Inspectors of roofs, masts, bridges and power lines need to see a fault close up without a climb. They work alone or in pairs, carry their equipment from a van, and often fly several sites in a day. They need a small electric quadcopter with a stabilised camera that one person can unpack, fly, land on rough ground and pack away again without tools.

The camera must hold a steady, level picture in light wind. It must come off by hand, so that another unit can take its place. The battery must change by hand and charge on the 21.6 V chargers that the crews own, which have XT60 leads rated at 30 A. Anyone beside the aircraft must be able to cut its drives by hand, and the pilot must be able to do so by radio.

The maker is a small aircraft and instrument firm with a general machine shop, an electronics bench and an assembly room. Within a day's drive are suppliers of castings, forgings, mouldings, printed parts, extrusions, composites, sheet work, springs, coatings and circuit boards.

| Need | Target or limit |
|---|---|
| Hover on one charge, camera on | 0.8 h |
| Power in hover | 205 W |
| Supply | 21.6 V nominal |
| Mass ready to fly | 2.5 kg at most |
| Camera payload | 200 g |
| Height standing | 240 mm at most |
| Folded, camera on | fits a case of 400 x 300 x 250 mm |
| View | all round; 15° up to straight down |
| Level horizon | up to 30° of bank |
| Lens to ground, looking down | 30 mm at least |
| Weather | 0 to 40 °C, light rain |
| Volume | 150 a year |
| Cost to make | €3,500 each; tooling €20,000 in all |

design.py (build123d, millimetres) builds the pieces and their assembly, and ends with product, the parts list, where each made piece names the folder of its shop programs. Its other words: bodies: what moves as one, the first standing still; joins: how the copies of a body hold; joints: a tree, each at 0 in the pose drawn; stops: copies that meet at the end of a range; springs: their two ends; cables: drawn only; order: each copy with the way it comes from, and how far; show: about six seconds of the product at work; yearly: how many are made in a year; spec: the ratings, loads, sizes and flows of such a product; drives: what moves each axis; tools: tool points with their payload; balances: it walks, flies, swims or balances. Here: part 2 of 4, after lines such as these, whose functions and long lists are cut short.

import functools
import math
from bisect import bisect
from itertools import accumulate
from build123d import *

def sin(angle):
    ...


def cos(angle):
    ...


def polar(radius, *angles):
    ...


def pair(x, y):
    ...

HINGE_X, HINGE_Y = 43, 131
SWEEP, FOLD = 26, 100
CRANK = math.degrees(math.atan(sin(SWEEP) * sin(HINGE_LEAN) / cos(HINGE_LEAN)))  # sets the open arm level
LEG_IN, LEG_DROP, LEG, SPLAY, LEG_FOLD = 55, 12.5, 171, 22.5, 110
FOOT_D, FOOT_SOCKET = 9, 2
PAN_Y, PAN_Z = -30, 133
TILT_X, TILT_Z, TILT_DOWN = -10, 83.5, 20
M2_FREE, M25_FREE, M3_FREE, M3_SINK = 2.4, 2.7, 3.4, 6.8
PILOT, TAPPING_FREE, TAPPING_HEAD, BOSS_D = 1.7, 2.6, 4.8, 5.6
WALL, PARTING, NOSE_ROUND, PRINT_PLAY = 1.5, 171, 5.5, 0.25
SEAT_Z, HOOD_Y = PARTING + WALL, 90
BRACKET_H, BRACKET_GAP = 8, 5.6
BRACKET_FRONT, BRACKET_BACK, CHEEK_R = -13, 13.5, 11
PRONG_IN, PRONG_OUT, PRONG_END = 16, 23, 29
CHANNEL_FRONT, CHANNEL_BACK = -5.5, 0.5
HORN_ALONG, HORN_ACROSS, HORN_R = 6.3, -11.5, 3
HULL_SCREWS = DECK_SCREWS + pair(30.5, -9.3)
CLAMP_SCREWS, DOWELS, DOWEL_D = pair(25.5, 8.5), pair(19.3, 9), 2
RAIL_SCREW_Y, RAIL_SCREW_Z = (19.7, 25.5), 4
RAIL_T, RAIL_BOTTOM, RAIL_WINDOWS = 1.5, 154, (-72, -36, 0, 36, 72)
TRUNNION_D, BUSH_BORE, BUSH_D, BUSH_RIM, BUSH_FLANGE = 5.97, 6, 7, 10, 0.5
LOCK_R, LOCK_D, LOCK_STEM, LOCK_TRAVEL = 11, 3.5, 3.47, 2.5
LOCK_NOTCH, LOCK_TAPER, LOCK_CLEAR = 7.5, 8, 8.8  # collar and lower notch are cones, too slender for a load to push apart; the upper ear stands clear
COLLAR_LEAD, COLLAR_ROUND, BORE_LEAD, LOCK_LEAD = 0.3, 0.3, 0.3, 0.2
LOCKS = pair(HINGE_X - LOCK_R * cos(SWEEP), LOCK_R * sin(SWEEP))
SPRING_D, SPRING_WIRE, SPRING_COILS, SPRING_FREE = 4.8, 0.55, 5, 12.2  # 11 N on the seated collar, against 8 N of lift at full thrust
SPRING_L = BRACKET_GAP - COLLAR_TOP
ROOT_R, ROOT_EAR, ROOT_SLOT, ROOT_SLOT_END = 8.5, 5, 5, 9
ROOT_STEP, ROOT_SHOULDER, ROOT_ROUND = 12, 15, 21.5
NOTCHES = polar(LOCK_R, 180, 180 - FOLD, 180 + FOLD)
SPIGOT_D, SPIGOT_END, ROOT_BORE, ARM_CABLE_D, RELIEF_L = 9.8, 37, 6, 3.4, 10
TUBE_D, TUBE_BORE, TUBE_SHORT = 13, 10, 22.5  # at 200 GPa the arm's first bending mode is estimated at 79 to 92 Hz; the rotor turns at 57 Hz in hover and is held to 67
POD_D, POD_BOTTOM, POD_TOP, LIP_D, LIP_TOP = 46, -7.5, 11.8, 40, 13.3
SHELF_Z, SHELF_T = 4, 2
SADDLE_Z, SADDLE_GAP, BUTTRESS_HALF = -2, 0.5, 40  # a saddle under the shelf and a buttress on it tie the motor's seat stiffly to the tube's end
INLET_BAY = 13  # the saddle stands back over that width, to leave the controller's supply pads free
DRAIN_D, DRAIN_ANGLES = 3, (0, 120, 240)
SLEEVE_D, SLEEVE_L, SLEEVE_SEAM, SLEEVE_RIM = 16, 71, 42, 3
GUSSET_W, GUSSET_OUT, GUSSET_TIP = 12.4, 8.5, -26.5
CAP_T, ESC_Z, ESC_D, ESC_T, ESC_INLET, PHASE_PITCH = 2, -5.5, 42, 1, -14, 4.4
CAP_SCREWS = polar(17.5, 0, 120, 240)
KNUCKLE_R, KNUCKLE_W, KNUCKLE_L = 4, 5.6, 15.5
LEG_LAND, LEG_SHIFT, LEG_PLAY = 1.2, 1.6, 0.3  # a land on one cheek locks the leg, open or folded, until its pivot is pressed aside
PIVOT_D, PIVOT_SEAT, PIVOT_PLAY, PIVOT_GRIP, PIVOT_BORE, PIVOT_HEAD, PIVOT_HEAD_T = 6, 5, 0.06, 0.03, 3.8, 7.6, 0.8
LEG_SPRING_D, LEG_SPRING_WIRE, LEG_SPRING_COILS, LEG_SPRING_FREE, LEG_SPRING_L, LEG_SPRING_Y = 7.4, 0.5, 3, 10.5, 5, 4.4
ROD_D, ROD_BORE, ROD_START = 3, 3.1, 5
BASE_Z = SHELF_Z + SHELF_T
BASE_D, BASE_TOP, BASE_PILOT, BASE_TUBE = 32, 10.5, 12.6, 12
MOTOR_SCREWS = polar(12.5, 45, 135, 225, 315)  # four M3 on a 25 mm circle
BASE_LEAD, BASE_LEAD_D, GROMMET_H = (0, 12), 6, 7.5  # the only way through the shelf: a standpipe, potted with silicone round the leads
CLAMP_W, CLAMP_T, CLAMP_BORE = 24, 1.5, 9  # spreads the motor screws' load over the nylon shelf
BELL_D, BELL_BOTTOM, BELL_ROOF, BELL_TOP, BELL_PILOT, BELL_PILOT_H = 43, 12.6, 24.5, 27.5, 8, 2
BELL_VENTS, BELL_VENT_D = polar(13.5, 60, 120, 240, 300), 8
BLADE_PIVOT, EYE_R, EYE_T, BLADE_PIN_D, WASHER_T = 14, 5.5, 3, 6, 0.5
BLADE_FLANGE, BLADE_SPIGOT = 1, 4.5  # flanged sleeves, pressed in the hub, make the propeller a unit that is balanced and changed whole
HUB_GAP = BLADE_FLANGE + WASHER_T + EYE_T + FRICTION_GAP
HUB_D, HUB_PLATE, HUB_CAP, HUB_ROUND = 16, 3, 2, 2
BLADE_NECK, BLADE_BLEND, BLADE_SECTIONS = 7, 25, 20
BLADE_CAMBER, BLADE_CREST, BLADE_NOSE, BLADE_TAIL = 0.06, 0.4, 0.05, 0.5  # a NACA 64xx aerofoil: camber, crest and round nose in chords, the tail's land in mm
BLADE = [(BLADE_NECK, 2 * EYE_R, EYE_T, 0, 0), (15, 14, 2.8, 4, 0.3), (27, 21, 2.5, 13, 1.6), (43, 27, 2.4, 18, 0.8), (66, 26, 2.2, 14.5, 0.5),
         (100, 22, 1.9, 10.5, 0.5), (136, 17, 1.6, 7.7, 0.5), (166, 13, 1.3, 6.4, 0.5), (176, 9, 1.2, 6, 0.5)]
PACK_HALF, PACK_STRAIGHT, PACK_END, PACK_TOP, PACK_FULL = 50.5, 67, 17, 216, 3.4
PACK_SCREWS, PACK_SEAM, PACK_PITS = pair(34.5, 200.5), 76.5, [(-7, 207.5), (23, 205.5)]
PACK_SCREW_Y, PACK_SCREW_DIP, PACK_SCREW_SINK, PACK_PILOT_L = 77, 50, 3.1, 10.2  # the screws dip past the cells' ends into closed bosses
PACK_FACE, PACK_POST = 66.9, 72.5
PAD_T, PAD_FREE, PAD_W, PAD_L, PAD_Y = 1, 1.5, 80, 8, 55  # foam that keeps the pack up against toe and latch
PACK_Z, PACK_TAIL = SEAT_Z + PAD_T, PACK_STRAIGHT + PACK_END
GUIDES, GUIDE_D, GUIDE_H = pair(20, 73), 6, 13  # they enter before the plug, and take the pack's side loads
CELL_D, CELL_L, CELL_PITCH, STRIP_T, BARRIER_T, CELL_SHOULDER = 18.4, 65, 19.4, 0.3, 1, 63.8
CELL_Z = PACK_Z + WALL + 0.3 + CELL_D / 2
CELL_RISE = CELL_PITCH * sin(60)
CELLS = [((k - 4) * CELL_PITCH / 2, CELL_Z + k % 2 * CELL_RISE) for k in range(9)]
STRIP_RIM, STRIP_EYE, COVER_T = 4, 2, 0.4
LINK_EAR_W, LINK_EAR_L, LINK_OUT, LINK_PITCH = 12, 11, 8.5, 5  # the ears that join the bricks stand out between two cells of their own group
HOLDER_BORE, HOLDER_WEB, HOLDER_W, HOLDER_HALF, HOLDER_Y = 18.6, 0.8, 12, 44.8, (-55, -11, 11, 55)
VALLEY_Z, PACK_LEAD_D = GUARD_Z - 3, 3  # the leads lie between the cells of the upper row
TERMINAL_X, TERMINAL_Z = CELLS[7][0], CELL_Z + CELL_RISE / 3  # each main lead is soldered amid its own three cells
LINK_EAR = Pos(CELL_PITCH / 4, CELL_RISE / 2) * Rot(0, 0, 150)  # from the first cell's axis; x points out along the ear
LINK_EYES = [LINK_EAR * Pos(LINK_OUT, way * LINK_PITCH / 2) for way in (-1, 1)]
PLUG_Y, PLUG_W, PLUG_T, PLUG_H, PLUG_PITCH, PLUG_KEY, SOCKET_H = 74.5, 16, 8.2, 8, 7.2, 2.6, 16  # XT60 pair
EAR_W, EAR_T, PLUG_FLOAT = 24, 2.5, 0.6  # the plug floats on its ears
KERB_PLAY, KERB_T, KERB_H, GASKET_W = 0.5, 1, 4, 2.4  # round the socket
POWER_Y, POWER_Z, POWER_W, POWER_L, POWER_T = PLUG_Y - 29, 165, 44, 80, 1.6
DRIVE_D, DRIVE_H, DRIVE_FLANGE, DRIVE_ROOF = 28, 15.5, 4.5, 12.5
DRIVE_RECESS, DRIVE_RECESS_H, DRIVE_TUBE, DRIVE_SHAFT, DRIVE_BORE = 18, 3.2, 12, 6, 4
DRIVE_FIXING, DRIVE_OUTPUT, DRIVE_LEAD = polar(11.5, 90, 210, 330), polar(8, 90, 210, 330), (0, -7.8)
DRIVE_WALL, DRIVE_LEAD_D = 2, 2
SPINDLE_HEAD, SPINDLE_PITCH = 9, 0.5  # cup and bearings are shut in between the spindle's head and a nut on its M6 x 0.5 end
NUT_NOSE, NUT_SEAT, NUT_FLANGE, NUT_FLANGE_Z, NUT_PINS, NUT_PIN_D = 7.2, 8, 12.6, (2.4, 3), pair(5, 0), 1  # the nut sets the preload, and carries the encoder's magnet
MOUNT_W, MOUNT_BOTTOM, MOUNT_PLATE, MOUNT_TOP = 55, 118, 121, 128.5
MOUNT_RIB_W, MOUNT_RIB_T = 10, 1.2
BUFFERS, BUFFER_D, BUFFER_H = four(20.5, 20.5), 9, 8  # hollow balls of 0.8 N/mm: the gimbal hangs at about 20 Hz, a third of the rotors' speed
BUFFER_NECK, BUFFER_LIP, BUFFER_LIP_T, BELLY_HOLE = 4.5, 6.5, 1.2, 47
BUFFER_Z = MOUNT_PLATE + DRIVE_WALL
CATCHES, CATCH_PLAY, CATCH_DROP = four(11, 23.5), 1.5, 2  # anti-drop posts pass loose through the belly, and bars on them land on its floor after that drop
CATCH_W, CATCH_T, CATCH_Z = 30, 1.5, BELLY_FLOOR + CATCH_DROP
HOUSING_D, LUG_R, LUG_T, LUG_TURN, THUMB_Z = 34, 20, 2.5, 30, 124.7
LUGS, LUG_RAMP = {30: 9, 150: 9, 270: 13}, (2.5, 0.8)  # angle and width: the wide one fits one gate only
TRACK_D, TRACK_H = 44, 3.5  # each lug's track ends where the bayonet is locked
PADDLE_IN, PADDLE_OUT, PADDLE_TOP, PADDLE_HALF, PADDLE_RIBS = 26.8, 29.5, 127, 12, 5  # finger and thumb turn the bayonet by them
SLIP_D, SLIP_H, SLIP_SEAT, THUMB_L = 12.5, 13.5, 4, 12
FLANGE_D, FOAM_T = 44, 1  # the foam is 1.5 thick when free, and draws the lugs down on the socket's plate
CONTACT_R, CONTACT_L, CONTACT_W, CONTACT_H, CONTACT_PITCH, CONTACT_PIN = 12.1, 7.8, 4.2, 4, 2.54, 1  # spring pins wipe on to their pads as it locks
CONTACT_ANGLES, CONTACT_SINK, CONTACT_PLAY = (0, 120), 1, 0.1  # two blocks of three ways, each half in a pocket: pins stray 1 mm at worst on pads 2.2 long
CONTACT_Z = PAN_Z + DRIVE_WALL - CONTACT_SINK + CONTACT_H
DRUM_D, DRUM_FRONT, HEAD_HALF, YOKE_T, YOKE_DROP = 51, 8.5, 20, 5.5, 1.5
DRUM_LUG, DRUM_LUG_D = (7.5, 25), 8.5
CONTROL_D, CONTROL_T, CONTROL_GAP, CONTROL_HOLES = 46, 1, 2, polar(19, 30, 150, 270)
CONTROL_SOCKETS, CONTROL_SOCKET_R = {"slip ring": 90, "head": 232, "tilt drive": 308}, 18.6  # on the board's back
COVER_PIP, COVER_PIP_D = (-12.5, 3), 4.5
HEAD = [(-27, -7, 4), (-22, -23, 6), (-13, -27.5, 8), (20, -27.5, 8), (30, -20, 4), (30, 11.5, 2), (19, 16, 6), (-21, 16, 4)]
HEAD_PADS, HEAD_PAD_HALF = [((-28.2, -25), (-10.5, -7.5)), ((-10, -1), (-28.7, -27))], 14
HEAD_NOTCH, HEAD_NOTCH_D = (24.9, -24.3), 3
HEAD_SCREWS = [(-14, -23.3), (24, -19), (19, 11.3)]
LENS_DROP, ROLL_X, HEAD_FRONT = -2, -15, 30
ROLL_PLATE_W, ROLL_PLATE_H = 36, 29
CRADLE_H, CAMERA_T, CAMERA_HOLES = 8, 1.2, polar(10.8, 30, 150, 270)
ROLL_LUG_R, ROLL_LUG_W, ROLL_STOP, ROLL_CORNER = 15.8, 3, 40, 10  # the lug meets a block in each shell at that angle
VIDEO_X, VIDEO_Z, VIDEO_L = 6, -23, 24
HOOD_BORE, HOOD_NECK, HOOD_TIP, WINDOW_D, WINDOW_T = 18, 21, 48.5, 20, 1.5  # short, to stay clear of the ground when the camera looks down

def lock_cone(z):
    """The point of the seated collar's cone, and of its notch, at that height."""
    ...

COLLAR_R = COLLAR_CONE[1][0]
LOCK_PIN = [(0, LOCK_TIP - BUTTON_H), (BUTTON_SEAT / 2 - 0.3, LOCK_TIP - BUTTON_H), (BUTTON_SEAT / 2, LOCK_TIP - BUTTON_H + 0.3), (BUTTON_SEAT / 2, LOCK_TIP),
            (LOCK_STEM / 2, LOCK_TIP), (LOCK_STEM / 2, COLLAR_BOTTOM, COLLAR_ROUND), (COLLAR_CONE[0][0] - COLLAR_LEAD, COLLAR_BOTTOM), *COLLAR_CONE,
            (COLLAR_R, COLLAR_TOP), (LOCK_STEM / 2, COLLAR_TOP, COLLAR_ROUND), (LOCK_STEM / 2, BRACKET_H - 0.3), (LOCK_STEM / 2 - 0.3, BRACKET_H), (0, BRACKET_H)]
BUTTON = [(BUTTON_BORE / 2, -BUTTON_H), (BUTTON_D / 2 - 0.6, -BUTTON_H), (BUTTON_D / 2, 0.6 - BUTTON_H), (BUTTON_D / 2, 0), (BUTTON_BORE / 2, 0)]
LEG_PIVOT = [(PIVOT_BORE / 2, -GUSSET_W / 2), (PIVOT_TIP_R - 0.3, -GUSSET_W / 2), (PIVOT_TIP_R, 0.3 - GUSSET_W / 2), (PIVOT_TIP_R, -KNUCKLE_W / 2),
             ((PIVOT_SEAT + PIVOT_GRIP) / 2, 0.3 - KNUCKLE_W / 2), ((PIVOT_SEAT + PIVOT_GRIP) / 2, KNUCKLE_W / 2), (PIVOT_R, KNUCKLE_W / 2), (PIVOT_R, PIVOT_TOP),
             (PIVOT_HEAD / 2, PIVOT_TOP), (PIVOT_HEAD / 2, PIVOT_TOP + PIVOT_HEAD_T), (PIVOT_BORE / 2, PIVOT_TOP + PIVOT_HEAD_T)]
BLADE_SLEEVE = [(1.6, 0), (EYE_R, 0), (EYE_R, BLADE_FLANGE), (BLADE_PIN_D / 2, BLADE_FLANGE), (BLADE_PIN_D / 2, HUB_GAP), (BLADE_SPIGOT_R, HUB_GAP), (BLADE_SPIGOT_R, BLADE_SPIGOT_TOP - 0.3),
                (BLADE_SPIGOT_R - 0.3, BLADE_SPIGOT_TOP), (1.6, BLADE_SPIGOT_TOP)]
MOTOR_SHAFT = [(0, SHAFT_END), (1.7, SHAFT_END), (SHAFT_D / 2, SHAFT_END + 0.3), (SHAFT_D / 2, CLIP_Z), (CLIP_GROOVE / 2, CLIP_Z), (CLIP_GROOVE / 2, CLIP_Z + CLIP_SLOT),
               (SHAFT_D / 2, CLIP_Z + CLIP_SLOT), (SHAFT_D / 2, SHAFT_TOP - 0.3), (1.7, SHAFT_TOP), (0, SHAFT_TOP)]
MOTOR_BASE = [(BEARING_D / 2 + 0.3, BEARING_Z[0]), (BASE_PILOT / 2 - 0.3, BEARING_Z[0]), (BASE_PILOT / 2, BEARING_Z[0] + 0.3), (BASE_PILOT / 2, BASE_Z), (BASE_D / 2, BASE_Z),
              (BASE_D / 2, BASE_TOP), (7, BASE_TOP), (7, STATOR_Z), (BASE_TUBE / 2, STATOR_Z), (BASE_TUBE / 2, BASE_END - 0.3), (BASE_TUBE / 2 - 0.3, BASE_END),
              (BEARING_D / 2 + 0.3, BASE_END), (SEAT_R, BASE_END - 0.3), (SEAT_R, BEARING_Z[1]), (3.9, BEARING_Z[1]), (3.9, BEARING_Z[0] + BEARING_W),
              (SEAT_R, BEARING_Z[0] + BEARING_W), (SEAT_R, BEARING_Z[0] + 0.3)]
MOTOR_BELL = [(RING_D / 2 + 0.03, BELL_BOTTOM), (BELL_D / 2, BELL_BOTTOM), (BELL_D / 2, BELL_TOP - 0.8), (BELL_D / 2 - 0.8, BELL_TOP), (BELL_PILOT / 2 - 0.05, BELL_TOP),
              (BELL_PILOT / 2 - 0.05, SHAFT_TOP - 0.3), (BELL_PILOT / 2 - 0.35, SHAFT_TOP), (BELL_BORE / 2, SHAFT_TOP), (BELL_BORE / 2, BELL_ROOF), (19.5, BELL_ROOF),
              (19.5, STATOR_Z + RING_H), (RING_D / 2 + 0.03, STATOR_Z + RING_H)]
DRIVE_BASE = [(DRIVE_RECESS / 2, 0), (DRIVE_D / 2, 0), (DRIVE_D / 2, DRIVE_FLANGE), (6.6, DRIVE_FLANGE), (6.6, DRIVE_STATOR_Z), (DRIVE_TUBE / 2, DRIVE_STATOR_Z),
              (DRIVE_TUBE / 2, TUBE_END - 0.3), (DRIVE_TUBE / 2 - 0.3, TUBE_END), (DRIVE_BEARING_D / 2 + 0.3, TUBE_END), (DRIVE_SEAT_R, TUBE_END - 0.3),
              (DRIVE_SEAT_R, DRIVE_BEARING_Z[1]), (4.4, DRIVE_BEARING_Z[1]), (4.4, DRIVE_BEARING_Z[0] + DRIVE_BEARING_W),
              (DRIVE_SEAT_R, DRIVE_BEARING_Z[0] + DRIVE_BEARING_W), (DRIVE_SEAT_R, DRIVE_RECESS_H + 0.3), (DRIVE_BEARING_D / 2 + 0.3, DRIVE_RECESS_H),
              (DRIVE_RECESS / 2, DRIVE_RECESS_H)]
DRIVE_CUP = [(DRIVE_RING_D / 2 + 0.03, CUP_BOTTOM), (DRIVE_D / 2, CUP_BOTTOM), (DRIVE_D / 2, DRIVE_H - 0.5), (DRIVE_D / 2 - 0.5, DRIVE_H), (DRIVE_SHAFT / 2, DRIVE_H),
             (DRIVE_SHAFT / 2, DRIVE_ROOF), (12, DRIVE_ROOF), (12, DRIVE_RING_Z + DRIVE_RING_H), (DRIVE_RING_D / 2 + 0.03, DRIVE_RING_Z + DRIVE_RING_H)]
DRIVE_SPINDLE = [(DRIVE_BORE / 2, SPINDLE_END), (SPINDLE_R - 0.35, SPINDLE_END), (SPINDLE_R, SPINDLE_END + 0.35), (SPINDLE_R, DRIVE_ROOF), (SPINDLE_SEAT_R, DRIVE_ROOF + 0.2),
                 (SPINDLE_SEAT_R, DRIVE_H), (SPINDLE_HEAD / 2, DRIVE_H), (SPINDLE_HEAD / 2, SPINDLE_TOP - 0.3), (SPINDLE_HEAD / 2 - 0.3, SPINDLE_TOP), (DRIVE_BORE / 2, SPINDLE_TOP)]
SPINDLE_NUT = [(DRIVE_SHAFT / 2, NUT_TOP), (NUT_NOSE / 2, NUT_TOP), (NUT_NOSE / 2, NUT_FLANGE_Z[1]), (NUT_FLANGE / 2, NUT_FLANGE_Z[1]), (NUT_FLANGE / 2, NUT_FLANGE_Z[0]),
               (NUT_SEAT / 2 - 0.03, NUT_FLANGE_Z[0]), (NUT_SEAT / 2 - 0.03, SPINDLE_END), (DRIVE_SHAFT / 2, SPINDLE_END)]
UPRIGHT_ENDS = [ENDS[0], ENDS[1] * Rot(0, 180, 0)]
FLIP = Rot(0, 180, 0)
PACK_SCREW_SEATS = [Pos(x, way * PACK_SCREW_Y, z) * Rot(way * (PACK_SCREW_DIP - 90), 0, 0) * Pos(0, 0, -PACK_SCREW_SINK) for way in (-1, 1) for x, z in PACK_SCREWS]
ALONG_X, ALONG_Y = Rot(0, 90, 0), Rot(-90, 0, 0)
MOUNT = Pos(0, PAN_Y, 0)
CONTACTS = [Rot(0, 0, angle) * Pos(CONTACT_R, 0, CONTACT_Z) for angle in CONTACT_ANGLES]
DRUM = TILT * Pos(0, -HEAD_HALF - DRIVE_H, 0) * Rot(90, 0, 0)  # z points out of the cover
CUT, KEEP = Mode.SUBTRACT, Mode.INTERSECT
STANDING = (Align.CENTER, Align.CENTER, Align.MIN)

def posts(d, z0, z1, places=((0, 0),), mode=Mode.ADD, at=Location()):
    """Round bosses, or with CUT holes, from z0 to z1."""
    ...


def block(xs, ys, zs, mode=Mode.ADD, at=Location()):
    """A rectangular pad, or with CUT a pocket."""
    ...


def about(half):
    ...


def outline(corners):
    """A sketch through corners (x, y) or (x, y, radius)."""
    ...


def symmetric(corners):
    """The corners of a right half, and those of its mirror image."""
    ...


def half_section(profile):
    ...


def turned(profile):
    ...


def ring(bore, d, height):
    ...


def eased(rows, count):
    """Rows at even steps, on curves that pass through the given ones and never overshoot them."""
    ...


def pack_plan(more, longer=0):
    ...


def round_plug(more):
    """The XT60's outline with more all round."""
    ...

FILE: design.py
def make_battery_tray():
    floor, plug_at = PACK_Z + WALL, Pos(0, PLUG_Y, 0)
    ears, kerb = POWER_Z + SOCKET_H + PLUG_H - EAR_T, KERB_PLAY + KERB_T + 0.5
    with BuildPart() as tray:
        extrude(Plane.XY.offset(PACK_Z) * pack_plan(-WALL - 0.5), WALL)
        for y in HOLDER_Y:
            block(about(HOLDER_HALF + 2 * PRINT_PLAY), about(HOLDER_W / 2 + 2 * PRINT_PLAY), (CELL_Z - HOLDER_BORE / 2 - HOLDER_WEB, floor), CUT, Pos(0, y, 0))
        for seat in PACK_SCREW_SEATS:
            x, y, z = seat.position
            way = math.copysign(1, y)
            posts(BOSS_D, -PACK_PILOT_L - WALL, -WALL, at=seat)
            block((x - 1, x + 1), (way * PACK_FACE, way * PACK_POST), (floor, z - 4))
            block((x - BOSS_D / 2 - 0.4, x + BOSS_D / 2 + 0.4), (way * PACK_FACE, way * (PACK_FACE + WALL)), (floor, z - 5))
            posts(PILOT, -PACK_PILOT_L, 0, mode=CUT, at=seat)
        block(about(PACK_HALF), about(PACK_FACE), (floor, PACK_TOP), CUT)
        block(about(PACK_SCREWS[1][0]), (PACK_FACE, PACK_STRAIGHT + 2), (floor, floor + 8))
        posts(GUIDE_D + 3.5, floor, SEAT_Z + GUIDE_H + 2, GUIDES)
        for more, top in ((kerb, PACK_Z + KERB_H + 2.5), (PLUG_FLOAT, ears + EAR_T - 0.5)):
            block(about(EAR_W / 2 + PLUG_FLOAT + 1.2), about(PLUG_T / 2 + more + 1), (floor, top), at=plug_at)
        extrude(Plane.XY.offset(PACK_Z) * pack_plan(-WALL - 0.5), 40, mode=KEEP)
        posts(GUIDE_D + 2 * PRINT_PLAY, PACK_Z, SEAT_Z + GUIDE_H + 0.8, GUIDES, CUT)
        extrude(plug_at * Pos(0, 0, PACK_Z) * round_plug(kerb), KERB_H, mode=CUT)
        loft([plug_at * Pos(0, 0, PACK_Z + KERB_H + z) * round_plug(more) for z, more in ((0, kerb), (2, PLUG_FLOAT))], mode=CUT)
        extrude(plug_at * Pos(0, 0, PACK_Z) * round_plug(PLUG_FLOAT), 30, mode=CUT)
        block(about(EAR_W / 2 + PLUG_FLOAT), about(PLUG_T / 2 + PLUG_FLOAT), (ears, 200), CUT, plug_at)
    return tray.part


def pad_plan():
    return oblong(PAD_W, PAD_L, 2)


def make_battery_pad():
    with BuildPart() as pad:
        extrude(pad_plan(), PAD_FREE)
    return pad.part


def gasket_plan():
    return round_plug(KERB_PLAY + KERB_T + 0.1 + GASKET_W) - round_plug(KERB_PLAY + KERB_T + 0.1)


def make_socket_gasket():
    with BuildPart() as gasket:
        extrude(gasket_plan(), PAD_FREE)
    return gasket.part


def cell_spots():
    """The cells' axes, from the middle one."""
    return [(x, z - CELL_Z) for x, z in CELLS]


def make_cell_holder():  # stands in a recess of the tray; the outermost cells lie in cradles
    spots, outer = cell_spots(), HOLDER_BORE / 2 + HOLDER_WEB
    with BuildPart() as holder:
        with BuildSketch():
            Polygon(spots[0], spots[8], spots[7], spots[1], align=None)
            with Locations(*spots[1:-1]):
                Circle(outer)
            Rectangle(2 * HOLDER_HALF, outer, align=(Align.CENTER, Align.MAX))
            with Locations(spots[3], spots[5]):
                Rectangle(8, outer, align=(Align.CENTER, Align.MIN))
            with Locations(*spots):
                Circle(HOLDER_BORE / 2, mode=CUT)
        extrude(amount=HOLDER_W / 2, both=True)
    return holder.part


def paper_plan(notch):
    """Covers the ends of a brick's cells, with a notch for the leads in each valley."""
    spots = cell_spots()
    with BuildSketch() as plan:
        Polygon(spots[0], spots[8], spots[7], spots[1], align=None)
        offset(amount=CELL_D / 2 - 0.2)
        with Locations(*[(x, VALLEY_Z - CELL_Z) for x in (-CELL_PITCH, 0, CELL_PITCH)]):
            Circle(notch / 2, mode=CUT)
    return plan.sketch


def barrier_plan():
    with BuildSketch() as plan:
        add(paper_plan(PACK_LEAD_D + 1))
        with Locations(Pos(CELLS[0][0], 0) * LINK_EAR * Pos(LINK_OUT, 0)):
            RectangleRounded(5, LINK_PITCH + 5, 1, mode=CUT)
    return plan.sketch


def make_cell_barrier():  # fish paper between the bricks
    with BuildPart() as barrier:
        extrude(barrier_plan(), BARRIER_T, dir=(0, 0, 1))
    return barrier.part


def cover_plan():
    """A window lets the main lead on to its terminal, and a slot the balance lead on to its bridge."""
    with BuildSketch() as plan:
        add(paper_plan(2 * PACK_LEAD_D))
        with Locations((TERMINAL_X, TERMINAL_Z - CELL_Z)):
            Circle(STRIP_RIM + 1, mode=CUT)
        with Locations((CELLS[3][0], CELL_RISE + CELL_D / 2)):
            SlotOverall(CELL_D - STRIP_RIM, 2.5, rotation=90, mode=CUT)
    return plan.sketch


def make_cell_cover():  # fish paper on the pack's two ends
    with BuildPart() as cover:
        extrude(cover_plan(), COVER_T, dir=(0, 0, 1))
    return cover.part


def strip_plan(count, ear=False):
    """Lies over count neighbouring cells, from the first one's axis. A pin of the welding jig locates it by the eye amid the first three."""
    spots = [(x - CELLS[0][0], z - CELL_Z) for x, z in CELLS[:count]]
    with BuildSketch() as plan:
        Polygon(*([spots[0], spots[2], spots[1]] if count == 3 else [spots[0], spots[4], spots[5], spots[1]]), align=None)
        offset(amount=STRIP_RIM)
        with Locations((CELL_PITCH / 2, CELL_RISE / 3)):
            Circle(STRIP_EYE / 2, mode=CUT)
        if ear:
            with Locations(LINK_EAR * Pos(LINK_EAR_L / 2, 0)):
                RectangleRounded(LINK_EAR_L, LINK_EAR_W, 2.5)
            with Locations(*LINK_EYES):
                Circle(STRIP_EYE / 2, mode=CUT)
    return plan.sketch


def make_cell_strip(count=3, ear=True):  # nickel-plated steel
    with BuildPart() as strip:
        extrude(strip_plan(count, ear), STRIP_T)
    return strip.part


def make_cell_terminal():
    return make_cell_strip(3, False)


def make_cell_bridge():
    return make_cell_strip(6, False)


def by_hinge(angle, along, across):
    """A point beside the right arm when it points at that angle."""
    return HINGE_X + along * cos(angle) - across * sin(angle), along * sin(angle) + across * cos(angle)


HORN_SCREWS = pair(*by_hinge(-SWEEP, HORN_ALONG, HORN_ACROSS))


def bracket_plan():
    """The horn at each front corner is the stop of the open arm."""
    horn = [(HINGE_X - 3, BRACKET_FRONT, 3), (*by_hinge(-SWEEP, HORN_ALONG - HORN_R + 1.5, HORN_ACROSS - HORN_R), 1), (*by_hinge(-SWEEP, CHEEK_R, HORN_ACROSS - HORN_R), 2)]
    back = by_hinge(FOLD - SWEEP, CHEEK_R, (BRACKET_BACK - CHEEK_R * sin(FOLD - SWEEP)) / cos(FOLD - SWEEP))
    return outline(symmetric([*horn, (*by_hinge(FOLD / 2 - SWEEP, CHEEK_R / cos(FOLD / 2), 0), CHEEK_R), back, (PRONG_OUT, BRACKET_BACK, 3),
                              (PRONG_OUT, PRONG_END, 1), (PRONG_IN, PRONG_END, 1), (PRONG_IN, CHANNEL_BACK, 3)]))


def bracket_pocket():
    """Room for both roots from stop to stop, for the lock collars and for the cables."""
    swing = [by_hinge(-SWEEP, 0, -ROOT_R), by_hinge(-SWEEP, 22, -ROOT_R), (65, -15), (65, 25), by_hinge(FOLD - SWEEP, 22, ROOT_R),
             by_hinge(FOLD - SWEEP, 0, ROOT_R)]
    with BuildSketch() as pocket:
        add(outline(swing))
        with Locations((HINGE_X, 0)):
            Circle(ROOT_R + 0.4)
        with Locations(LOCKS[1]):
            Circle(COLLAR_R + 0.5)
        Polygon((0, CHANNEL_FRONT), (HINGE_X - 9, CHANNEL_FRONT), (HINGE_X - 3, -ROOT_R + 1), (HINGE_X, 0), LOCKS[1], (HINGE_X - 16, CHANNEL_BACK), (PRONG_IN + 2, CHANNEL_BACK),
                (PRONG_IN, CHANNEL_BACK + 3), (0, CHANNEL_BACK + 3), align=None)
        mirror(about=Plane.YZ)
    return pocket.sketch


def make_bracket_half(tapped):
    with BuildPart() as half:
        extrude(bracket_plan(), BRACKET_H)
        extrude(bracket_pocket(), BRACKET_GAP, dir=(0, 0, 1), mode=CUT)
        posts(BUSH_D, 0, BRACKET_H, pair(HINGE_X, 0), CUT)
        posts(LOCK_D, 0, BRACKET_H, LOCKS, CUT)
        posts(3, 0, BRACKET_H, HULL_SCREWS, CUT)
        posts(2 if tapped else M2_FREE, 0, BRACKET_H, HORN_SCREWS, CUT)
        posts(DOWEL_D + (0.03 if tapped else 0), 0, BRACKET_H, DOWELS, CUT)
        for mouth_r, z, places in ((BUSH_D / 2 + BORE_LEAD, BRACKET_GAP, pair(HINGE_X, 0)), (LOCK_D / 2 + LOCK_LEAD, BRACKET_GAP, LOCKS), (DOWEL_D / 2 + BORE_LEAD, 0, DOWELS)):
            with Locations(*[(x, y, z) for x, y in places]):
                Cone(mouth_r, 0, mouth_r, align=STANDING, mode=CUT)
        with Locations(*[(x, y, BRACKET_H) for x, y in CLAMP_SCREWS]):
            if tapped:
                Hole(1.5)
            else:
                CounterSinkHole(M3_FREE / 2, M3_SINK / 2, counter_sink_angle=90)
        posts(2.5, -PRONG_OUT - 1, PRONG_OUT + 1, [(-RAIL_SCREW_Z, y) for y in RAIL_SCREW_Y], CUT, ALONG_X)
    return half.part


def make_tapped_bracket():
    return make_bracket_half(True)


def make_sunk_bracket():
    return make_bracket_half(False)


def beside(end, y, z):
    """A point of a hinge bracket, seen from the side."""
    point = (UPRIGHT_ENDS[end] * Pos(0, y, z)).position
    return point.Y, point.Z


RAIL_HOLES = [beside(end, y, way * RAIL_SCREW_Z) for end in (0, 1) for y in RAIL_SCREW_Y for way in (-1, 1)]


def rail_plan():
    near, high = BRACKET_BACK + 3.2, BRACKET_H - 0.7
    with BuildSketch() as plan:
        add(outline([(*beside(0, near, -high), 1.5), (-HOOD_Y, RAIL_BOTTOM, 10), (HOOD_Y, RAIL_BOTTOM, 10), (*beside(1, near, -high), 1.5), (*beside(1, near, high), 1.5),
                     (*beside(1, PRONG_END, high), 2), (HOOD_Y + 2, PARTING, 2), (-HOOD_Y - 2, PARTING, 2), (*beside(0, PRONG_END, high), 2), (*beside(0, near, high), 1.5)]))
        with Locations(*[(y, (PARTING + RAIL_BOTTOM) / 2) for y in RAIL_WINDOWS]):
            SlotOverall(30, 9, mode=CUT)
        with Locations(*RAIL_HOLES):
            Circle(M25_FREE / 2, mode=CUT)
    return plan.sketch


def make_frame_plate():
    with BuildPart() as plate:
        extrude(rail_plan(), RAIL_T, dir=(0, 0, 1))
    return plate.part


def root_plan(end, notch=LOCK_NOTCH):
    with BuildSketch() as plan:
        Circle(ROOT_R)
        Rectangle(end, 2 * ROOT_R, align=(Align.MIN, Align.CENTER))
        with Locations(*NOTCHES):
            Circle(notch / 2, mode=CUT)
    return plan.sketch


def make_arm_root():
    tube = Rot(0, 90 + CRANK, 0)
    with BuildPart() as root:
        extrude(root_plan(SPIGOT_END + 2), BRACKET_H, both=True)
        for way in (-1, 1):
            block((-ROOT_STEP, ROOT_STEP), about(ROOT_STEP), (way * ROOT_EAR, way * 10), CUT)
            posts(TRUNNION_D, way * ROOT_EAR, way * BRACKET_H)
        chamfer([edge for edge in root.edges().filter_by(GeomType.CIRCLE) if edge.radius < BUSH_BORE / 2 and abs(edge.center().Z) > BRACKET_GAP], 0.3)
        posts(LOCK_CLEAR, 0, ROOT_EAR, NOTCHES, CUT)
        extrude(sector(ROOT_R - 0.5, ROOT_STEP, 95, 265), ROOT_EAR, mode=CUT)  # between its notches the upper ear passes clear of the lock spring
        with Locations(*[(x, y, -ROOT_EAR) for x, y in NOTCHES]):
            Cone(LOCK_NOTCH / 2, lock_cone(0)[0], ROOT_EAR, align=STANDING, mode=CUT)
        with BuildSketch(Plane.XZ):
            with Locations((ROOT_SLOT_END - 15, 0)):
                SlotOverall(30, ROOT_SLOT)
        extrude(amount=ROOT_STEP, both=True, mode=CUT)
        add(tube * turned([(0, -12), (15, -12), (15, 11), (ROOT_ROUND / 2, 11), (ROOT_ROUND / 2, ROOT_SHOULDER), (SPIGOT_D / 2, ROOT_SHOULDER), (SPIGOT_D / 2, SPIGOT_END - 0.5),
                           (SPIGOT_D / 2 - 0.5, SPIGOT_END), (0, SPIGOT_END)]), mode=KEEP)
        posts(ROOT_BORE, ROOT_SLOT_END - 3, SPIGOT_END, mode=CUT, at=tube)
    return root.part


def make_lock_pin():
    return turned(LOCK_PIN)


def make_lock_button():
    return turned(BUTTON)


def make_lock_spring():
    return ring(SPRING_D - 2 * SPRING_WIRE, SPRING_D, SPRING_L)


def leg_swing():
    """The knuckle's way about its pivot, from stop to stop."""
    def beside_leg(angle, along, across):
        return along * sin(angle) + across * cos(angle), -along * cos(angle) + across * sin(angle)
    flank, folded = KNUCKLE_W / 2, SPLAY - LEG_FOLD
    with BuildSketch() as way:
        Polygon(beside_leg(SPLAY, 0, flank), beside_leg(folded, 0, -flank), beside_leg(folded, 25, -flank), (-25, -25), (15, -25), beside_leg(SPLAY, 9.5, 10), beside_leg(SPLAY, 9.5, flank), align=None)
        Circle(KNUCKLE_R + 0.6)
    return way.sketch


def leg_land():
    """What stands in that way between the knuckle's two seats."""
    with BuildSketch() as seat:
        add(knuckle_plan())
        offset(amount=LEG_PLAY)
    with BuildSketch() as land:
        add(leg_swing())
        for angle in (SPLAY, SPLAY - LEG_FOLD):
            add(seat.sketch, rotation=angle, mode=CUT)
        Polygon((0, 0), *polar(25, SPLAY - 90, SPLAY - 90 - LEG_FOLD / 2, SPLAY - 90 - LEG_FOLD), align=None, mode=KEEP)
    return land.sketch


def saddle_plan():
    """From the wall at the tube's end, round the motor clamp, to the two nearest cap bosses."""
    with BuildSketch() as plan:
        Circle((POD_D - WALL) / 2)
        with Locations((CAP_SCREWS[1][0], 0)):
            Rectangle(POD_D, POD_D, align=(Align.MIN, Align.CENTER), mode=CUT)
        RectangleRounded(CLAMP_W + 2 * SADDLE_GAP, CLAMP_W + 2 * SADDLE_GAP, 3, mode=CUT)
        Rectangle(-2 * ESC_INLET, INLET_BAY, mode=CUT)
    return plan.sketch


def make_pod():
    inside, pivot = POD_D / 2 - WALL, Plane.XZ.shift_origin((-LEG_IN, 0, -LEG_DROP))
    gusset = outline([(-SLEEVE_L, -2), (-SLEEVE_L, -7.8), (-LEG_IN - 4.5, -17.5, 25), (-LEG_IN + 1.5, GUSSET_TIP, 1), (-LEG_IN + GUSSET_OUT, GUSSET_TIP + 1.5, 1),
                      (-LEG_IN + GUSSET_OUT, -9, 3), (-SLEEVE_SEAM, -5.5), (-SLEEVE_SEAM, -2)])
    with BuildPart() as pod:
        posts(POD_D, POD_BOTTOM, POD_TOP)
        chamfer(pod.edges().filter_by(GeomType.CIRCLE).sort_by(Axis.Z)[-1], 0.6)
        posts(LIP_D, POD_TOP, LIP_TOP)
        posts(POD_D + 1, POD_BOTTOM, POD_BOTTOM + 1.5)
        posts(SLEEVE_D, -SLEEVE_L, -15, at=ALONG_X)
        posts(POD_D + 0.5, POD_BOTTOM - CAP_T, POD_BOTTOM, mode=CUT)
        posts(SLEEVE_D + 0.8, -SLEEVE_L, SLEEVE_RIM - SLEEVE_L, at=ALONG_X)
        add(ALONG_X * Pos(0, 0, -SLEEVE_SEAM) * ring(SLEEVE_D - 0.8, SLEEVE_D + 1, 0.8), mode=CUT)
        extrude(Plane.XZ * gusset, GUSSET_W / 2, both=True)
        extrude(pivot.offset(-KNUCKLE_W / 2) * leg_swing(), KNUCKLE_W + LEG_SHIFT, dir=(0, -1, 0), mode=CUT)
        extrude(pivot.offset(-KNUCKLE_W / 2) * (leg_land() & Pos(LEG_IN, LEG_DROP) * gusset), LEG_LAND, dir=(0, -1, 0))
        for d, y0, y1 in ((PIVOT_SEAT, -GUSSET_W, 0), (PIVOT_D, 0, GUSSET_W), (LEG_SPRING_D + 2 * PRINT_PLAY, LEG_SPRING_Y, GUSSET_W)):
            posts(d, y0, y1, [(-LEG_IN, LEG_DROP)], CUT, ALONG_Y)
        posts(2 * inside, POD_BOTTOM, SHELF_Z, mode=CUT)
        posts(2 * inside, BASE_Z, POD_TOP - WALL, mode=CUT)
        posts(LIP_D - 2.4, BASE_Z, LIP_TOP, mode=CUT)
        block((-inside - 1, -TUBE_SHORT + 1.5), about(TUBE_D / 2 + 1), (ESC_Z + ESC_T + 0.5, 7.5))
        extrude(Plane.XY.offset(SADDLE_Z) * saddle_plan(), SHELF_Z - SADDLE_Z)
        extrude(Plane.XY.offset(BASE_Z) * sector(BASE_D / 2 + SADDLE_GAP, inside + WALL / 2, 180 - BUTTRESS_HALF, 180 + BUTTRESS_HALF), POD_TOP - WALL - BASE_Z)
        posts(TUBE_D + 0.3, -SLEEVE_L, -TUBE_SHORT, mode=CUT, at=ALONG_X)
        posts(7, -SLEEVE_L, ESC_INLET, mode=CUT, at=ALONG_X)
        posts(BOSS_D, ESC_Z + ESC_T, SHELF_Z, CAP_SCREWS)
        posts(PILOT, ESC_Z, SHELF_Z - 0.5, CAP_SCREWS, CUT)
        posts(BASE_PILOT + 0.4, SHELF_Z, BASE_Z, mode=CUT)
        posts(M3_FREE, SHELF_Z, BASE_Z, MOTOR_SCREWS, CUT)
        posts(BASE_LEAD_D, SHELF_Z, BASE_Z, [BASE_LEAD], CUT)
        for angle in DRAIN_ANGLES:  # rain that falls through the bell runs off the shelf, and cooling air comes in
            posts(DRAIN_D, inside - 1, POD_D, [(-BASE_Z - DRAIN_D / 2 + 0.1, 0)], CUT, Rot(0, 0, angle) * ALONG_X)
    return pod.part


def clamp_plan():
    with BuildSketch() as plan:
        RectangleRounded(CLAMP_W, CLAMP_W, 3)
        Circle(CLAMP_BORE / 2, mode=CUT)
        with Locations(*MOTOR_SCREWS):
            Circle(1.6, mode=CUT)
        with Locations(BASE_LEAD):
            Circle(BASE_LEAD_D / 2 + 1, mode=CUT)
    return plan.sketch


def make_motor_clamp():
    with BuildPart() as clamp:
        extrude(clamp_plan(), CLAMP_T)
    return clamp.part


def make_pod_cap():
    bottom = POD_BOTTOM - CAP_T
    with BuildPart() as cap:
        posts(POD_D - 0.5, bottom, POD_BOTTOM)
        fillet(cap.edges().filter_by(GeomType.CIRCLE).sort_by(Axis.Z)[0], 1.2)
        posts(POD_D - 2 * WALL - 0.6, POD_BOTTOM, POD_BOTTOM + 1)
        posts(POD_D - 2 * WALL - 3, bottom + 1.2, POD_BOTTOM + 1, mode=CUT)
        posts(TAPPING_HEAD + 2.2, bottom + 1, ESC_Z, CAP_SCREWS)
        posts(TAPPING_FREE, bottom, ESC_Z, CAP_SCREWS, CUT)
        posts(TAPPING_HEAD, bottom, POD_BOTTOM, CAP_SCREWS, CUT)
        posts(3, bottom, POD_BOTTOM, mode=CUT)  # drain
    return cap.part


def knuckle_plan():
    with BuildSketch() as plan:
        Circle(KNUCKLE_R)
        Rectangle(KNUCKLE_W, KNUCKLE_L, align=(Align.CENTER, Align.MAX))
        fillet(plan.vertices().filter_by_position(Axis.Y, -KNUCKLE_R, -1), 1.6)
        chamfer(plan.vertices().group_by(Axis.Y)[0], 0.5)
    return plan.sketch


def make_leg_knuckle():
    with BuildPart() as knuckle:
        extrude(Plane.XZ * knuckle_plan(), KNUCKLE_W / 2, both=True)
        posts(PIVOT_SEAT, -KNUCKLE_W, KNUCKLE_W, mode=CUT, at=ALONG_Y)
        with Locations(ALONG_Y * Pos(0, 0, KNUCKLE_W / 2)):
            CounterSinkHole(PIVOT_SEAT / 2, PIVOT_SEAT / 2 + 0.2, 1, 90)
        revolve(half_section([(0, -KNUCKLE_L), (ROD_BORE / 2, -KNUCKLE_L), (ROD_BORE / 2, -ROD_START), (0, 0.3 * ROD_BORE - ROD_START)]), Axis.Z, mode=CUT)
    return knuckle.part


def make_leg_pivot():
    return turned(LEG_PIVOT)

def make_leg_spring():
    return ring(LEG_SPRING_D - 2 * LEG_SPRING_WIRE, LEG_SPRING_D, LEG_SPRING_L)


def make_foot():
    with BuildPart() as foot:
        Sphere(FOOT_D / 2)
        block(about(FOOT_D), about(FOOT_D), (FOOT_D / 2 - 0.7, FOOT_D), CUT)
        posts(ROD_D + 0.05, -FOOT_SOCKET, FOOT_D, mode=CUT)
    return foot.part


def make_motor_base():
    with BuildPart() as base:
        revolve(half_section(MOTOR_BASE), Axis.Z)
        posts(3, BASE_Z, BASE_TOP, MOTOR_SCREWS, CUT)
        posts(BASE_LEAD_D, BASE_Z, BASE_TOP, [BASE_LEAD], CUT)
    return base.part


def make_motor_bell():
    with BuildPart() as bell:
        revolve(half_section(MOTOR_BELL), Axis.Z)
        posts(3, BELL_ROOF, BELL_TOP, pair(BLADE_PIVOT, 0), CUT)
        posts(BELL_VENT_D, BELL_ROOF, BELL_TOP, BELL_VENTS, CUT)
    return bell.part


def make_motor_shaft():
    return turned(MOTOR_SHAFT)


def hub_plan():
    with BuildSketch() as plan:
        SlotCenterToCenter(2 * BLADE_PIVOT, 2 * EYE_R - 1)
        Circle(HUB_D / 2)
        fillet(plan.vertices().filter_by_position(Axis.X, -HUB_D / 2 + 0.5, HUB_D / 2 - 0.5), 4)
    return plan.sketch


def make_propeller_hub():
    with BuildPart() as hub:
        posts(HUB_D, -HUB_GAP, HUB_PLATE + HUB_CAP)
        fillet(hub.edges().filter_by(GeomType.CIRCLE).sort_by(Axis.Z)[-1], HUB_ROUND)
        extrude(hub_plan(), HUB_PLATE)
        posts(BELL_PILOT, -HUB_GAP, HUB_PLATE, mode=CUT)
        posts(BLADE_SPIGOT, 0, HUB_PLATE, pair(BLADE_PIVOT, 0), CUT)
        with Locations(*[Pos(x, y, 0) * FLIP for x, y in pair(BLADE_PIVOT, 0)]):
            CounterSinkHole(BLADE_SPIGOT / 2, BLADE_SPIGOT / 2 + 0.2, 1, 90)
    return hub.part


def make_blade_sleeve():
    return turned(BLADE_SLEEVE)


def blade_blend(row):
    """0 at the square neck, and 1 where the blade has become an aerofoil."""
    return min((row[0] - BLADE_NECK) / BLADE_BLEND, 1)


def blade_point(row, u, side=0):
    """On the back (1), the face (-1) or the mean line (0) of a section, u chords behind its nose."""
    (x, chord, thick, pitch, rise), blend = row, blade_blend(row)
    camber = BLADE_CAMBER * (1 - ((u - BLADE_CREST) / (BLADE_CREST if u < BLADE_CREST else 1 - BLADE_CREST)) ** 2)
    foil = 5 * thick * (0.2969 * math.sqrt(u) - 0.126 * u - 0.3516 * u ** 2 + 0.2843 * u ** 3 - 0.1036 * u ** 4) + u * BLADE_TAIL / 2
    ahead = (0.5 - u) * chord
    return Vector(x, ahead * cos(pitch), rise + ahead * sin(pitch) + blend * camber * chord + side * (blend * foil + (1 - blend) * thick / 2))


def blade_edges(row):
    """Back, round nose, face and the land of the tail."""
    blend, steps = blade_blend(row), [0, 0.04, 0.1, 0.2, 0.35, 0.5, 0.7, 0.85, 1]
    start = BLADE_NOSE * blend
    back, face = (Edge.make_spline([blade_point(row, start + (1 - start) * t, side) for t in steps], parameters=steps) for side in (1, -1))
    reach, square = start * row[1] * cos(row[3]) / 0.75, (face @ 0 - back @ 0) * (1 - blend) / 3
    pulls = [edge @ 0 + (edge % 0) * (reach / (edge % 0).Y) + square * way for edge, way in ((back, 1), (face, -1))]
    return back, Edge.make_bezier(back @ 0, *pulls, face @ 0), face, Edge.make_line(face @ 1, back @ 1)


@functools.cache
def make_left_blade():
    with BuildPart() as blade:
        with BuildSketch():
            Circle(EYE_R)
            Rectangle(BLADE_NECK, 2 * EYE_R, align=(Align.MIN, Align.CENTER))
            Circle(BLADE_PIN_D / 2 + 0.1, mode=CUT)
        extrude(amount=EYE_T / 2, both=True)
        add(Solid.make_loft([Wire(blade_edges(row)) for row in eased(BLADE, BLADE_SECTIONS)]))
    return blade.part


def make_right_blade():
    return make_left_blade().mirror(Plane.XZ)


def make_drive_base():
    with BuildPart() as base:
        revolve(half_section(DRIVE_BASE), Axis.Z)
        posts(2, 0, DRIVE_FLANGE, DRIVE_FIXING, CUT)
        posts(DRIVE_LEAD_D, 0, DRIVE_FLANGE, [DRIVE_LEAD], CUT)
    return base.part


def make_drive_cup():
    with BuildPart() as cup:
        revolve(half_section(DRIVE_CUP), Axis.Z)
        posts(2, DRIVE_ROOF, DRIVE_H, DRIVE_OUTPUT, CUT)
    return cup.part


def make_drive_spindle():
    return turned(DRIVE_SPINDLE)


def make_spindle_nut():  # a pin spanner sets it
    with BuildPart() as nut:
        revolve(half_section(SPINDLE_NUT), Axis.Z)
        posts(NUT_PIN_D, *NUT_FLANGE_Z, NUT_PINS, CUT)
    return nut.part


def sector(inner, outer, start, end):
    with BuildSketch() as plan:
        Circle(outer)
        Polygon((0, 0), *polar(2 * outer, start, (start + end) / 2, end), align=None, mode=KEEP)
        Circle(inner, mode=CUT)
    return plan.sketch


def make_payload_socket():
    swing, roof = PADDLE_HALF + LUG_TURN / 2 + 2, CONTACT_PIN + CONTACT_H
    with BuildPart() as socket:
        with BuildSketch(Plane.XY.offset(MOUNT_BOTTOM)):
            RectangleRounded(MOUNT_W, MOUNT_W, 8)
        extrude(amount=MOUNT_TOP - MOUNT_BOTTOM)
        fillet(socket.edges().group_by(Axis.Z)[0], 0.6)
        extrude(Plane.XY.offset(MOUNT_PLATE + 0.6) * (oblong(MOUNT_W + 2, MOUNT_W + 2, 9) - oblong(MOUNT_W - 1, MOUNT_W - 1, 7.5)), 0.8, mode=CUT)
        block(about(MOUNT_RIB_W / 2), (1 - MOUNT_W / 2, -MOUNT_W / 2 - MOUNT_RIB_T), (MOUNT_BOTTOM, MOUNT_TOP))
        for z, depth in ((MOUNT_PLATE, -5), (BUFFER_Z, 10)):
            with BuildSketch(Plane.XY.offset(z)):
                RectangleRounded(MOUNT_W - 2 * WALL, MOUNT_W - 2 * WALL, 8 - WALL)
            extrude(amount=depth, mode=CUT)
        for turn in (0, 180):
            extrude(Plane.XY.offset(MOUNT_BOTTOM) * sector(PADDLE_IN - 1, MOUNT_W, turn - swing, turn + swing), MOUNT_TOP - MOUNT_BOTTOM, mode=CUT)
        posts(TRACK_D, BUFFER_Z, BUFFER_Z + TRACK_H)
        block(about(4.5), (0, MOUNT_W / 2 - 1), (BUFFER_Z, MOUNT_TOP))
        posts(HOUSING_D + 0.6, MOUNT_BOTTOM, MOUNT_TOP, mode=CUT)
        for angle, place in zip(CONTACT_ANGLES, CONTACTS):  # each block of pins bears on the roof of its pocket
            extrude(Plane.XY.offset(BUFFER_Z) * sector(HOUSING_D / 2 + 0.5, TRACK_D / 2 - 0.2, angle - 13, angle + 13), CONTACT_Z + roof + WALL - BUFFER_Z)
            block((-CONTACT_L / 2 - 1.1, LUG_R - CONTACT_R), about(CONTACT_W / 2 + WALL), (CONTACT_PIN + 1, roof + WALL), at=place)
            block(about(CONTACT_L / 2 + CONTACT_PLAY), about(CONTACT_W / 2 + CONTACT_PLAY), (0, roof), CUT, place)
            block(about(CONTACT_L / 2 - 0.5), about(1), (roof, roof + WALL), CUT, place)
        posts(BOSS_D, BUFFER_Z, CATCH_Z, CATCHES)
        posts(PILOT, CATCH_Z - 9, CATCH_Z, CATCHES, CUT)
        for angle, width in LUGS.items():
            with BuildSketch(Plane(Pos(0, 0, BUFFER_Z) * Rot(0, 0, angle))):
                Polygon((0, -width / 2), (TRACK_D, -width / 2), *polar(TRACK_D, LUG_TURN), (0, 0), align=None)
                Circle(LUG_R + 0.5, mode=KEEP)
            extrude(amount=TRACK_H, mode=CUT)
            with BuildSketch(Plane(Pos(0, 0, MOUNT_PLATE) * Rot(0, 0, angle + LUG_TURN))):
                Rectangle(TRACK_D, width + 1, align=(Align.MIN, Align.CENTER))
                Circle(LUG_R + 0.5, mode=KEEP)
            extrude(amount=DRIVE_WALL + TRACK_H, mode=CUT)
        posts(BUFFER_NECK, MOUNT_BOTTOM, MOUNT_TOP, BUFFERS, CUT)
        posts(M3_FREE, 0, MOUNT_W, [(0, -THUMB_Z)], CUT, ALONG_Y)
        posts(4, MOUNT_W / 2 - 4, MOUNT_W, [(0, -THUMB_Z)], CUT, ALONG_Y)
    return socket.part


def catch_plan():
    with BuildSketch() as plan:
        with Locations((0, CATCHES[-1][1] + 1)):
            RectangleRounded(CATCH_W, 10, 2)
        Circle(TRACK_D / 2 + 0.4, mode=CUT)
        with Locations(*CATCHES):
            Circle(TAPPING_FREE / 2, mode=CUT)
    return plan.sketch


def make_catch_bar():
    with BuildPart() as bar:
        extrude(catch_plan(), CATCH_T)
    return bar.part


def make_pan_housing():
    top, bottom, (run, rise) = PAN_Z + DRIVE_WALL, MOUNT_BOTTOM + 0.2, LUG_RAMP
    with BuildPart() as housing:
        for angle, width in LUGS.items():
            with BuildSketch(Plane(Rot(0, 0, angle) * Pos(0, 0, BUFFER_Z) * Plane.YZ.location)):
                Polygon((-width / 2, rise), (run - width / 2, 0), (width / 2, 0), (width / 2, LUG_T), (-width / 2, LUG_T), align=None)
            extrude(amount=LUG_R)
        posts(2 * LUG_R - 0.6, BUFFER_Z, top, mode=KEEP)
        posts(HOUSING_D, MOUNT_PLATE - FOAM_T, top)
        posts(FLANGE_D, bottom, MOUNT_PLATE - FOAM_T)
        for middle in (-LUG_TURN / 2, 180 - LUG_TURN / 2):
            extrude(Plane.XY.offset(bottom) * sector(HOUSING_D / 2, PADDLE_OUT, middle - PADDLE_HALF, middle + PADDLE_HALF), MOUNT_PLATE - FOAM_T - bottom)
            extrude(Plane.XY.offset(bottom) * sector(PADDLE_IN, PADDLE_OUT, middle - PADDLE_HALF, middle + PADDLE_HALF), PADDLE_TOP - bottom)
            posts(1.6, bottom, PADDLE_TOP, polar(PADDLE_OUT + 0.1, *(middle + PADDLE_HALF * (2 * k / PADDLE_RIBS - 1) for k in range(1, PADDLE_RIBS))), CUT)
        posts(SLIP_D + 3, top, top + SLIP_SEAT)
        for place in CONTACTS:
            block(about(CONTACT_L / 2 + CONTACT_PLAY), about(CONTACT_W / 2 + CONTACT_PLAY), (-CONTACT_H, 0), CUT, place)
        posts(DRIVE_D + 1.6, MOUNT_BOTTOM, PAN_Z - 2, mode=CUT)
        posts(DRIVE_D + 2 * PRINT_PLAY, MOUNT_BOTTOM, PAN_Z, mode=CUT)
        posts(SLIP_D + 2 * PRINT_PLAY, top, top + SLIP_SEAT, mode=CUT)
        posts(7, PAN_Z, top, mode=CUT)
        posts(M2_FREE, PAN_Z, top, DRIVE_FIXING, CUT)
        posts(4, PAN_Z, top + SLIP_SEAT, [DRIVE_LEAD], CUT)
        posts(M3_FREE + 0.2, DRIVE_D / 2, LUG_R, [(0, -THUMB_Z)], CUT, ALONG_Y)
    return housing.part


YOKE_TOP = PAN_Z - DRIVE_H
YOKE_POST, YOKE_GROOVE = (-4, PAN_Y - HEAD_HALF - 9), 4.3


def make_yoke():
    back, inside, front, arm = -DRIVE_H + 0.8, DRUM_D - 2 * WALL, PAN_Y - HEAD_HALF - DRIVE_H, YOKE_TOP - YOKE_DROP
    with BuildPart() as yoke:
        posts(DRUM_D, back, DRUM_FRONT, at=DRUM)
        posts(DRUM_LUG_D, 0, DRUM_FRONT, [DRUM_LUG], at=DRUM)
        with BuildSketch(Plane.XY.offset(arm)):
            Polygon((-9, PAN_Y), (-9, PAN_Y - 14), (-21, front + 12), (-21, front + 2), (2, front + 2), (7, PAN_Y), align=None)
        extrude(amount=YOKE_DROP - YOKE_T)
        posts(25, YOKE_TOP - YOKE_T, YOKE_TOP, at=MOUNT)
        block((-8.5, 1.5), (front + 2, front + 12), (TILT_Z + 18, arm - 1))
        block((-21, -19), (front + 2, front + 12), (TILT_Z + 18, arm - 1))
        posts(inside, back + WALL, 0, mode=CUT, at=DRUM)
        posts(DRIVE_D + 2.8, back, 0, at=DRUM)  # the leads' slack lies outside this wall, clear of the drive's cup
        posts(DRIVE_D + 1.2, back, 0, mode=CUT, at=DRUM)
        posts(inside, DRIVE_WALL, DRUM_FRONT, mode=CUT, at=DRUM)
        for angle in CONTROL_SOCKETS.values():
            extrude(DRUM * sector(DRIVE_D / 2 + 0.2, 22.5, angle - 28, angle + 28), DRIVE_WALL, mode=CUT)
        posts(BOSS_D, -4, DRIVE_WALL + CONTROL_GAP, CONTROL_HOLES, at=DRUM)
        posts(PILOT, -3, DRUM_FRONT, CONTROL_HOLES, CUT, DRUM)
        posts(5, DRIVE_WALL + CONTROL_GAP + CONTROL_T + 0.5, DRUM_FRONT, [(DRUM_LUG[0], DRUM_LUG[1] + 0.3)], at=DRUM)
        posts(PILOT, 1.5, DRUM_FRONT, [DRUM_LUG], CUT, DRUM)
        posts(DRIVE_RECESS, 0, DRIVE_WALL, mode=CUT, at=DRUM)
        posts(M2_FREE, 0, DRIVE_WALL, DRIVE_FIXING, CUT, DRUM)
        posts(M2_FREE, YOKE_TOP - YOKE_T, YOKE_TOP, DRIVE_OUTPUT, CUT, MOUNT)
        posts(4.6, YOKE_TOP - YOKE_T, YOKE_TOP - DRIVE_WALL, DRIVE_OUTPUT, CUT, MOUNT)
        posts(SPINDLE_HEAD + 0.4, YOKE_TOP - YOKE_GROOVE, YOKE_TOP, mode=CUT, at=MOUNT)
        with BuildSketch(Plane.XY.offset(YOKE_TOP)):
            SlotCenterPoint((YOKE_POST[0] / 2, (PAN_Y + YOKE_POST[1]) / 2), YOKE_POST, 3.5)
        extrude(amount=-YOKE_GROOVE, mode=CUT)
        posts(6, TILT_Z + 20, YOKE_TOP, [YOKE_POST], CUT)
        for y in (PAN_Y - 17, PAN_Y - 24):  # they keep the leads down in the groove
            block((-7, 1.5), (y - 1.5, y + 1.5), (arm - 0.8, arm))
    return yoke.part


def make_tilt_cover():
    rim = DRUM_D / 2
    with BuildPart() as cover:
        revolve(half_section([(0, 0), (rim, 0), (rim, 1), (rim - 2, 2.6), (21, 2.6), (20.3, 1.6), (14, 1.6), (13.3, 2.2), (12, 2.2), (11.5, 1.6), (0, 1.6)]), Axis.Z)
        posts(DRUM_LUG_D, 0, 1.8, [DRUM_LUG])
        add(Pos(COVER_PIP) * turned([(0, 0), (COVER_PIP_D / 2, 0), (COVER_PIP_D / 2, 3, 0.7), (0, 3)]))
        with BuildSketch():
            RectangleRounded(14, 9, 1.5, rotation=-TILT_DOWN)
        extrude(amount=2.6)
        with BuildSketch():
            Circle(rim - WALL - 0.3)
            Circle(rim - WALL - 1.5, mode=CUT)
            with Locations(DRUM_LUG):
                Circle(DRUM_LUG_D / 2, mode=CUT)
        extrude(amount=-1.2)
        posts(TAPPING_FREE, 0, 3, [DRUM_LUG], CUT)
        posts(TAPPING_HEAD, 1.8, 3, [DRUM_LUG], CUT)
    return cover.part


def make_head_shell(side):
    """Half of the camera head: -1 on the tilt drive, 1 its lid. y is across."""
    across, inner = [(x, -z) for x, z in HEAD_SCREWS], HEAD_HALF - DRIVE_WALL
    groove, stop = inner + (PRINT_PLAY if side > 0 else 0), (ROLL_X + DRIVE_H + 2.5, ROLL_X + DRIVE_H + 6.5)
    with BuildSketch(Plane.XZ) as hollow:
        add(outline(HEAD))
        offset(amount=-WALL)
        with Locations(HEAD_NOTCH):  # the wall keeps its thickness behind the notch
            Circle(HEAD_NOTCH_D / 2 + WALL, mode=CUT)
    with BuildPart() as shell:
        extrude(Plane.XZ * outline(HEAD), HEAD_HALF, dir=(0, side, 0))
        chamfer(shell.edges().group_by(Axis.Y)[0 if side < 0 else -1], 1.2)
        for xs, zs in HEAD_PADS:
            block(xs, (0, side * HEAD_PAD_HALF), zs)
        posts(HEAD_NOTCH_D, 0, side * HEAD_HALF, [(HEAD_NOTCH[0], -HEAD_NOTCH[1])], CUT, ALONG_Y)
        extrude(hollow.sketch, inner, dir=(0, side, 0), mode=CUT)
        posts(BOSS_D + 1.4, 0, side * inner, across, at=ALONG_Y)
        block((ROLL_X - DRIVE_WALL - 1.7, ROLL_X + 1.7), (side * (inner - 2.5), side * inner), (LENS_DROP - ROLL_PLATE_H / 2 - 1.5, LENS_DROP + ROLL_PLATE_H / 2 + 1.5))
        block((ROLL_X - DRIVE_WALL - PRINT_PLAY, ROLL_X + PRINT_PLAY), about(groove), about(ROLL_PLATE_H / 2 + PRINT_PLAY), CUT, Pos(0, 0, LENS_DROP))
        block((VIDEO_X - VIDEO_L / 2 - 1.5, VIDEO_X + VIDEO_L / 2 + 1.5), (side * (inner - 2), side * inner), (VIDEO_Z - 1.5, VIDEO_Z + 2.7))
        block(stop, (side * ROLL_CORNER, side * inner), (LENS_DROP + ROLL_CORNER, HEAD[-1][1] - 1))
        block(stop, about(ROLL_LUG_W / 2), (ROLL_CORNER, ROLL_LUG_R + 0.5), CUT, Pos(0, 0, LENS_DROP) * Rot(-side * ROLL_STOP, 0, 0))
        block(about(VIDEO_L / 2 + PRINT_PLAY), about(groove), (-PRINT_PLAY, 1 + PRINT_PLAY), CUT, Pos(VIDEO_X, 0, VIDEO_Z))
        posts(HOOD_NECK + 2 * PRINT_PLAY, HEAD_FRONT - 3, HEAD_FRONT + 1, [(-LENS_DROP, 0)], CUT, ALONG_X)
        posts(23.6, 26, HEAD_FRONT - WALL, [(-LENS_DROP, 0)], CUT, ALONG_X)
        if side < 0:
            posts(PILOT, -8.5, 0, across, CUT, ALONG_Y)
            posts(SPINDLE_HEAD + 0.4, -HEAD_HALF, -inner, mode=CUT, at=ALONG_Y)
            posts(M2_FREE, inner, HEAD_HALF, DRIVE_OUTPUT, CUT, Rot(90, 0, 0))
        else:
            posts(TAPPING_FREE, 0, HEAD_HALF, across, CUT, ALONG_Y)
            posts(TAPPING_HEAD, 2, HEAD_HALF, across, CUT, ALONG_Y)
    return shell.part


def make_camera_shell():
    return make_head_shell(-1)


def make_camera_lid():
    return make_head_shell(1)


def roll_plate_plan():
    with BuildSketch() as plan:
        RectangleRounded(ROLL_PLATE_W, ROLL_PLATE_H, 1)
        Circle(DRIVE_RECESS / 2 - 0.5, mode=CUT)
        with Locations(*DRIVE_FIXING):
            Circle(1.1, mode=CUT)
    return plan.sketch


def make_roll_plate():
    with BuildPart() as plate:
        extrude(roll_plate_plan(), DRIVE_WALL)
    return plate.part


def make_camera_cradle():
    with BuildPart() as cradle:
        posts(DRIVE_D - 1, 0, DRIVE_WALL)
        block(about(ROLL_LUG_W / 2), (DRIVE_D / 2 - 2.5, ROLL_LUG_R), (0, CRADLE_H - 2))
        posts(BOSS_D - 0.6, 0, CRADLE_H, CAMERA_HOLES)
        posts(PILOT, DRIVE_WALL, CRADLE_H, CAMERA_HOLES, CUT)
        posts(SPINDLE_HEAD + 0.4, 0, DRIVE_WALL, mode=CUT)
        posts(M2_FREE, 0, DRIVE_WALL, DRIVE_OUTPUT, CUT)
    return cradle.part
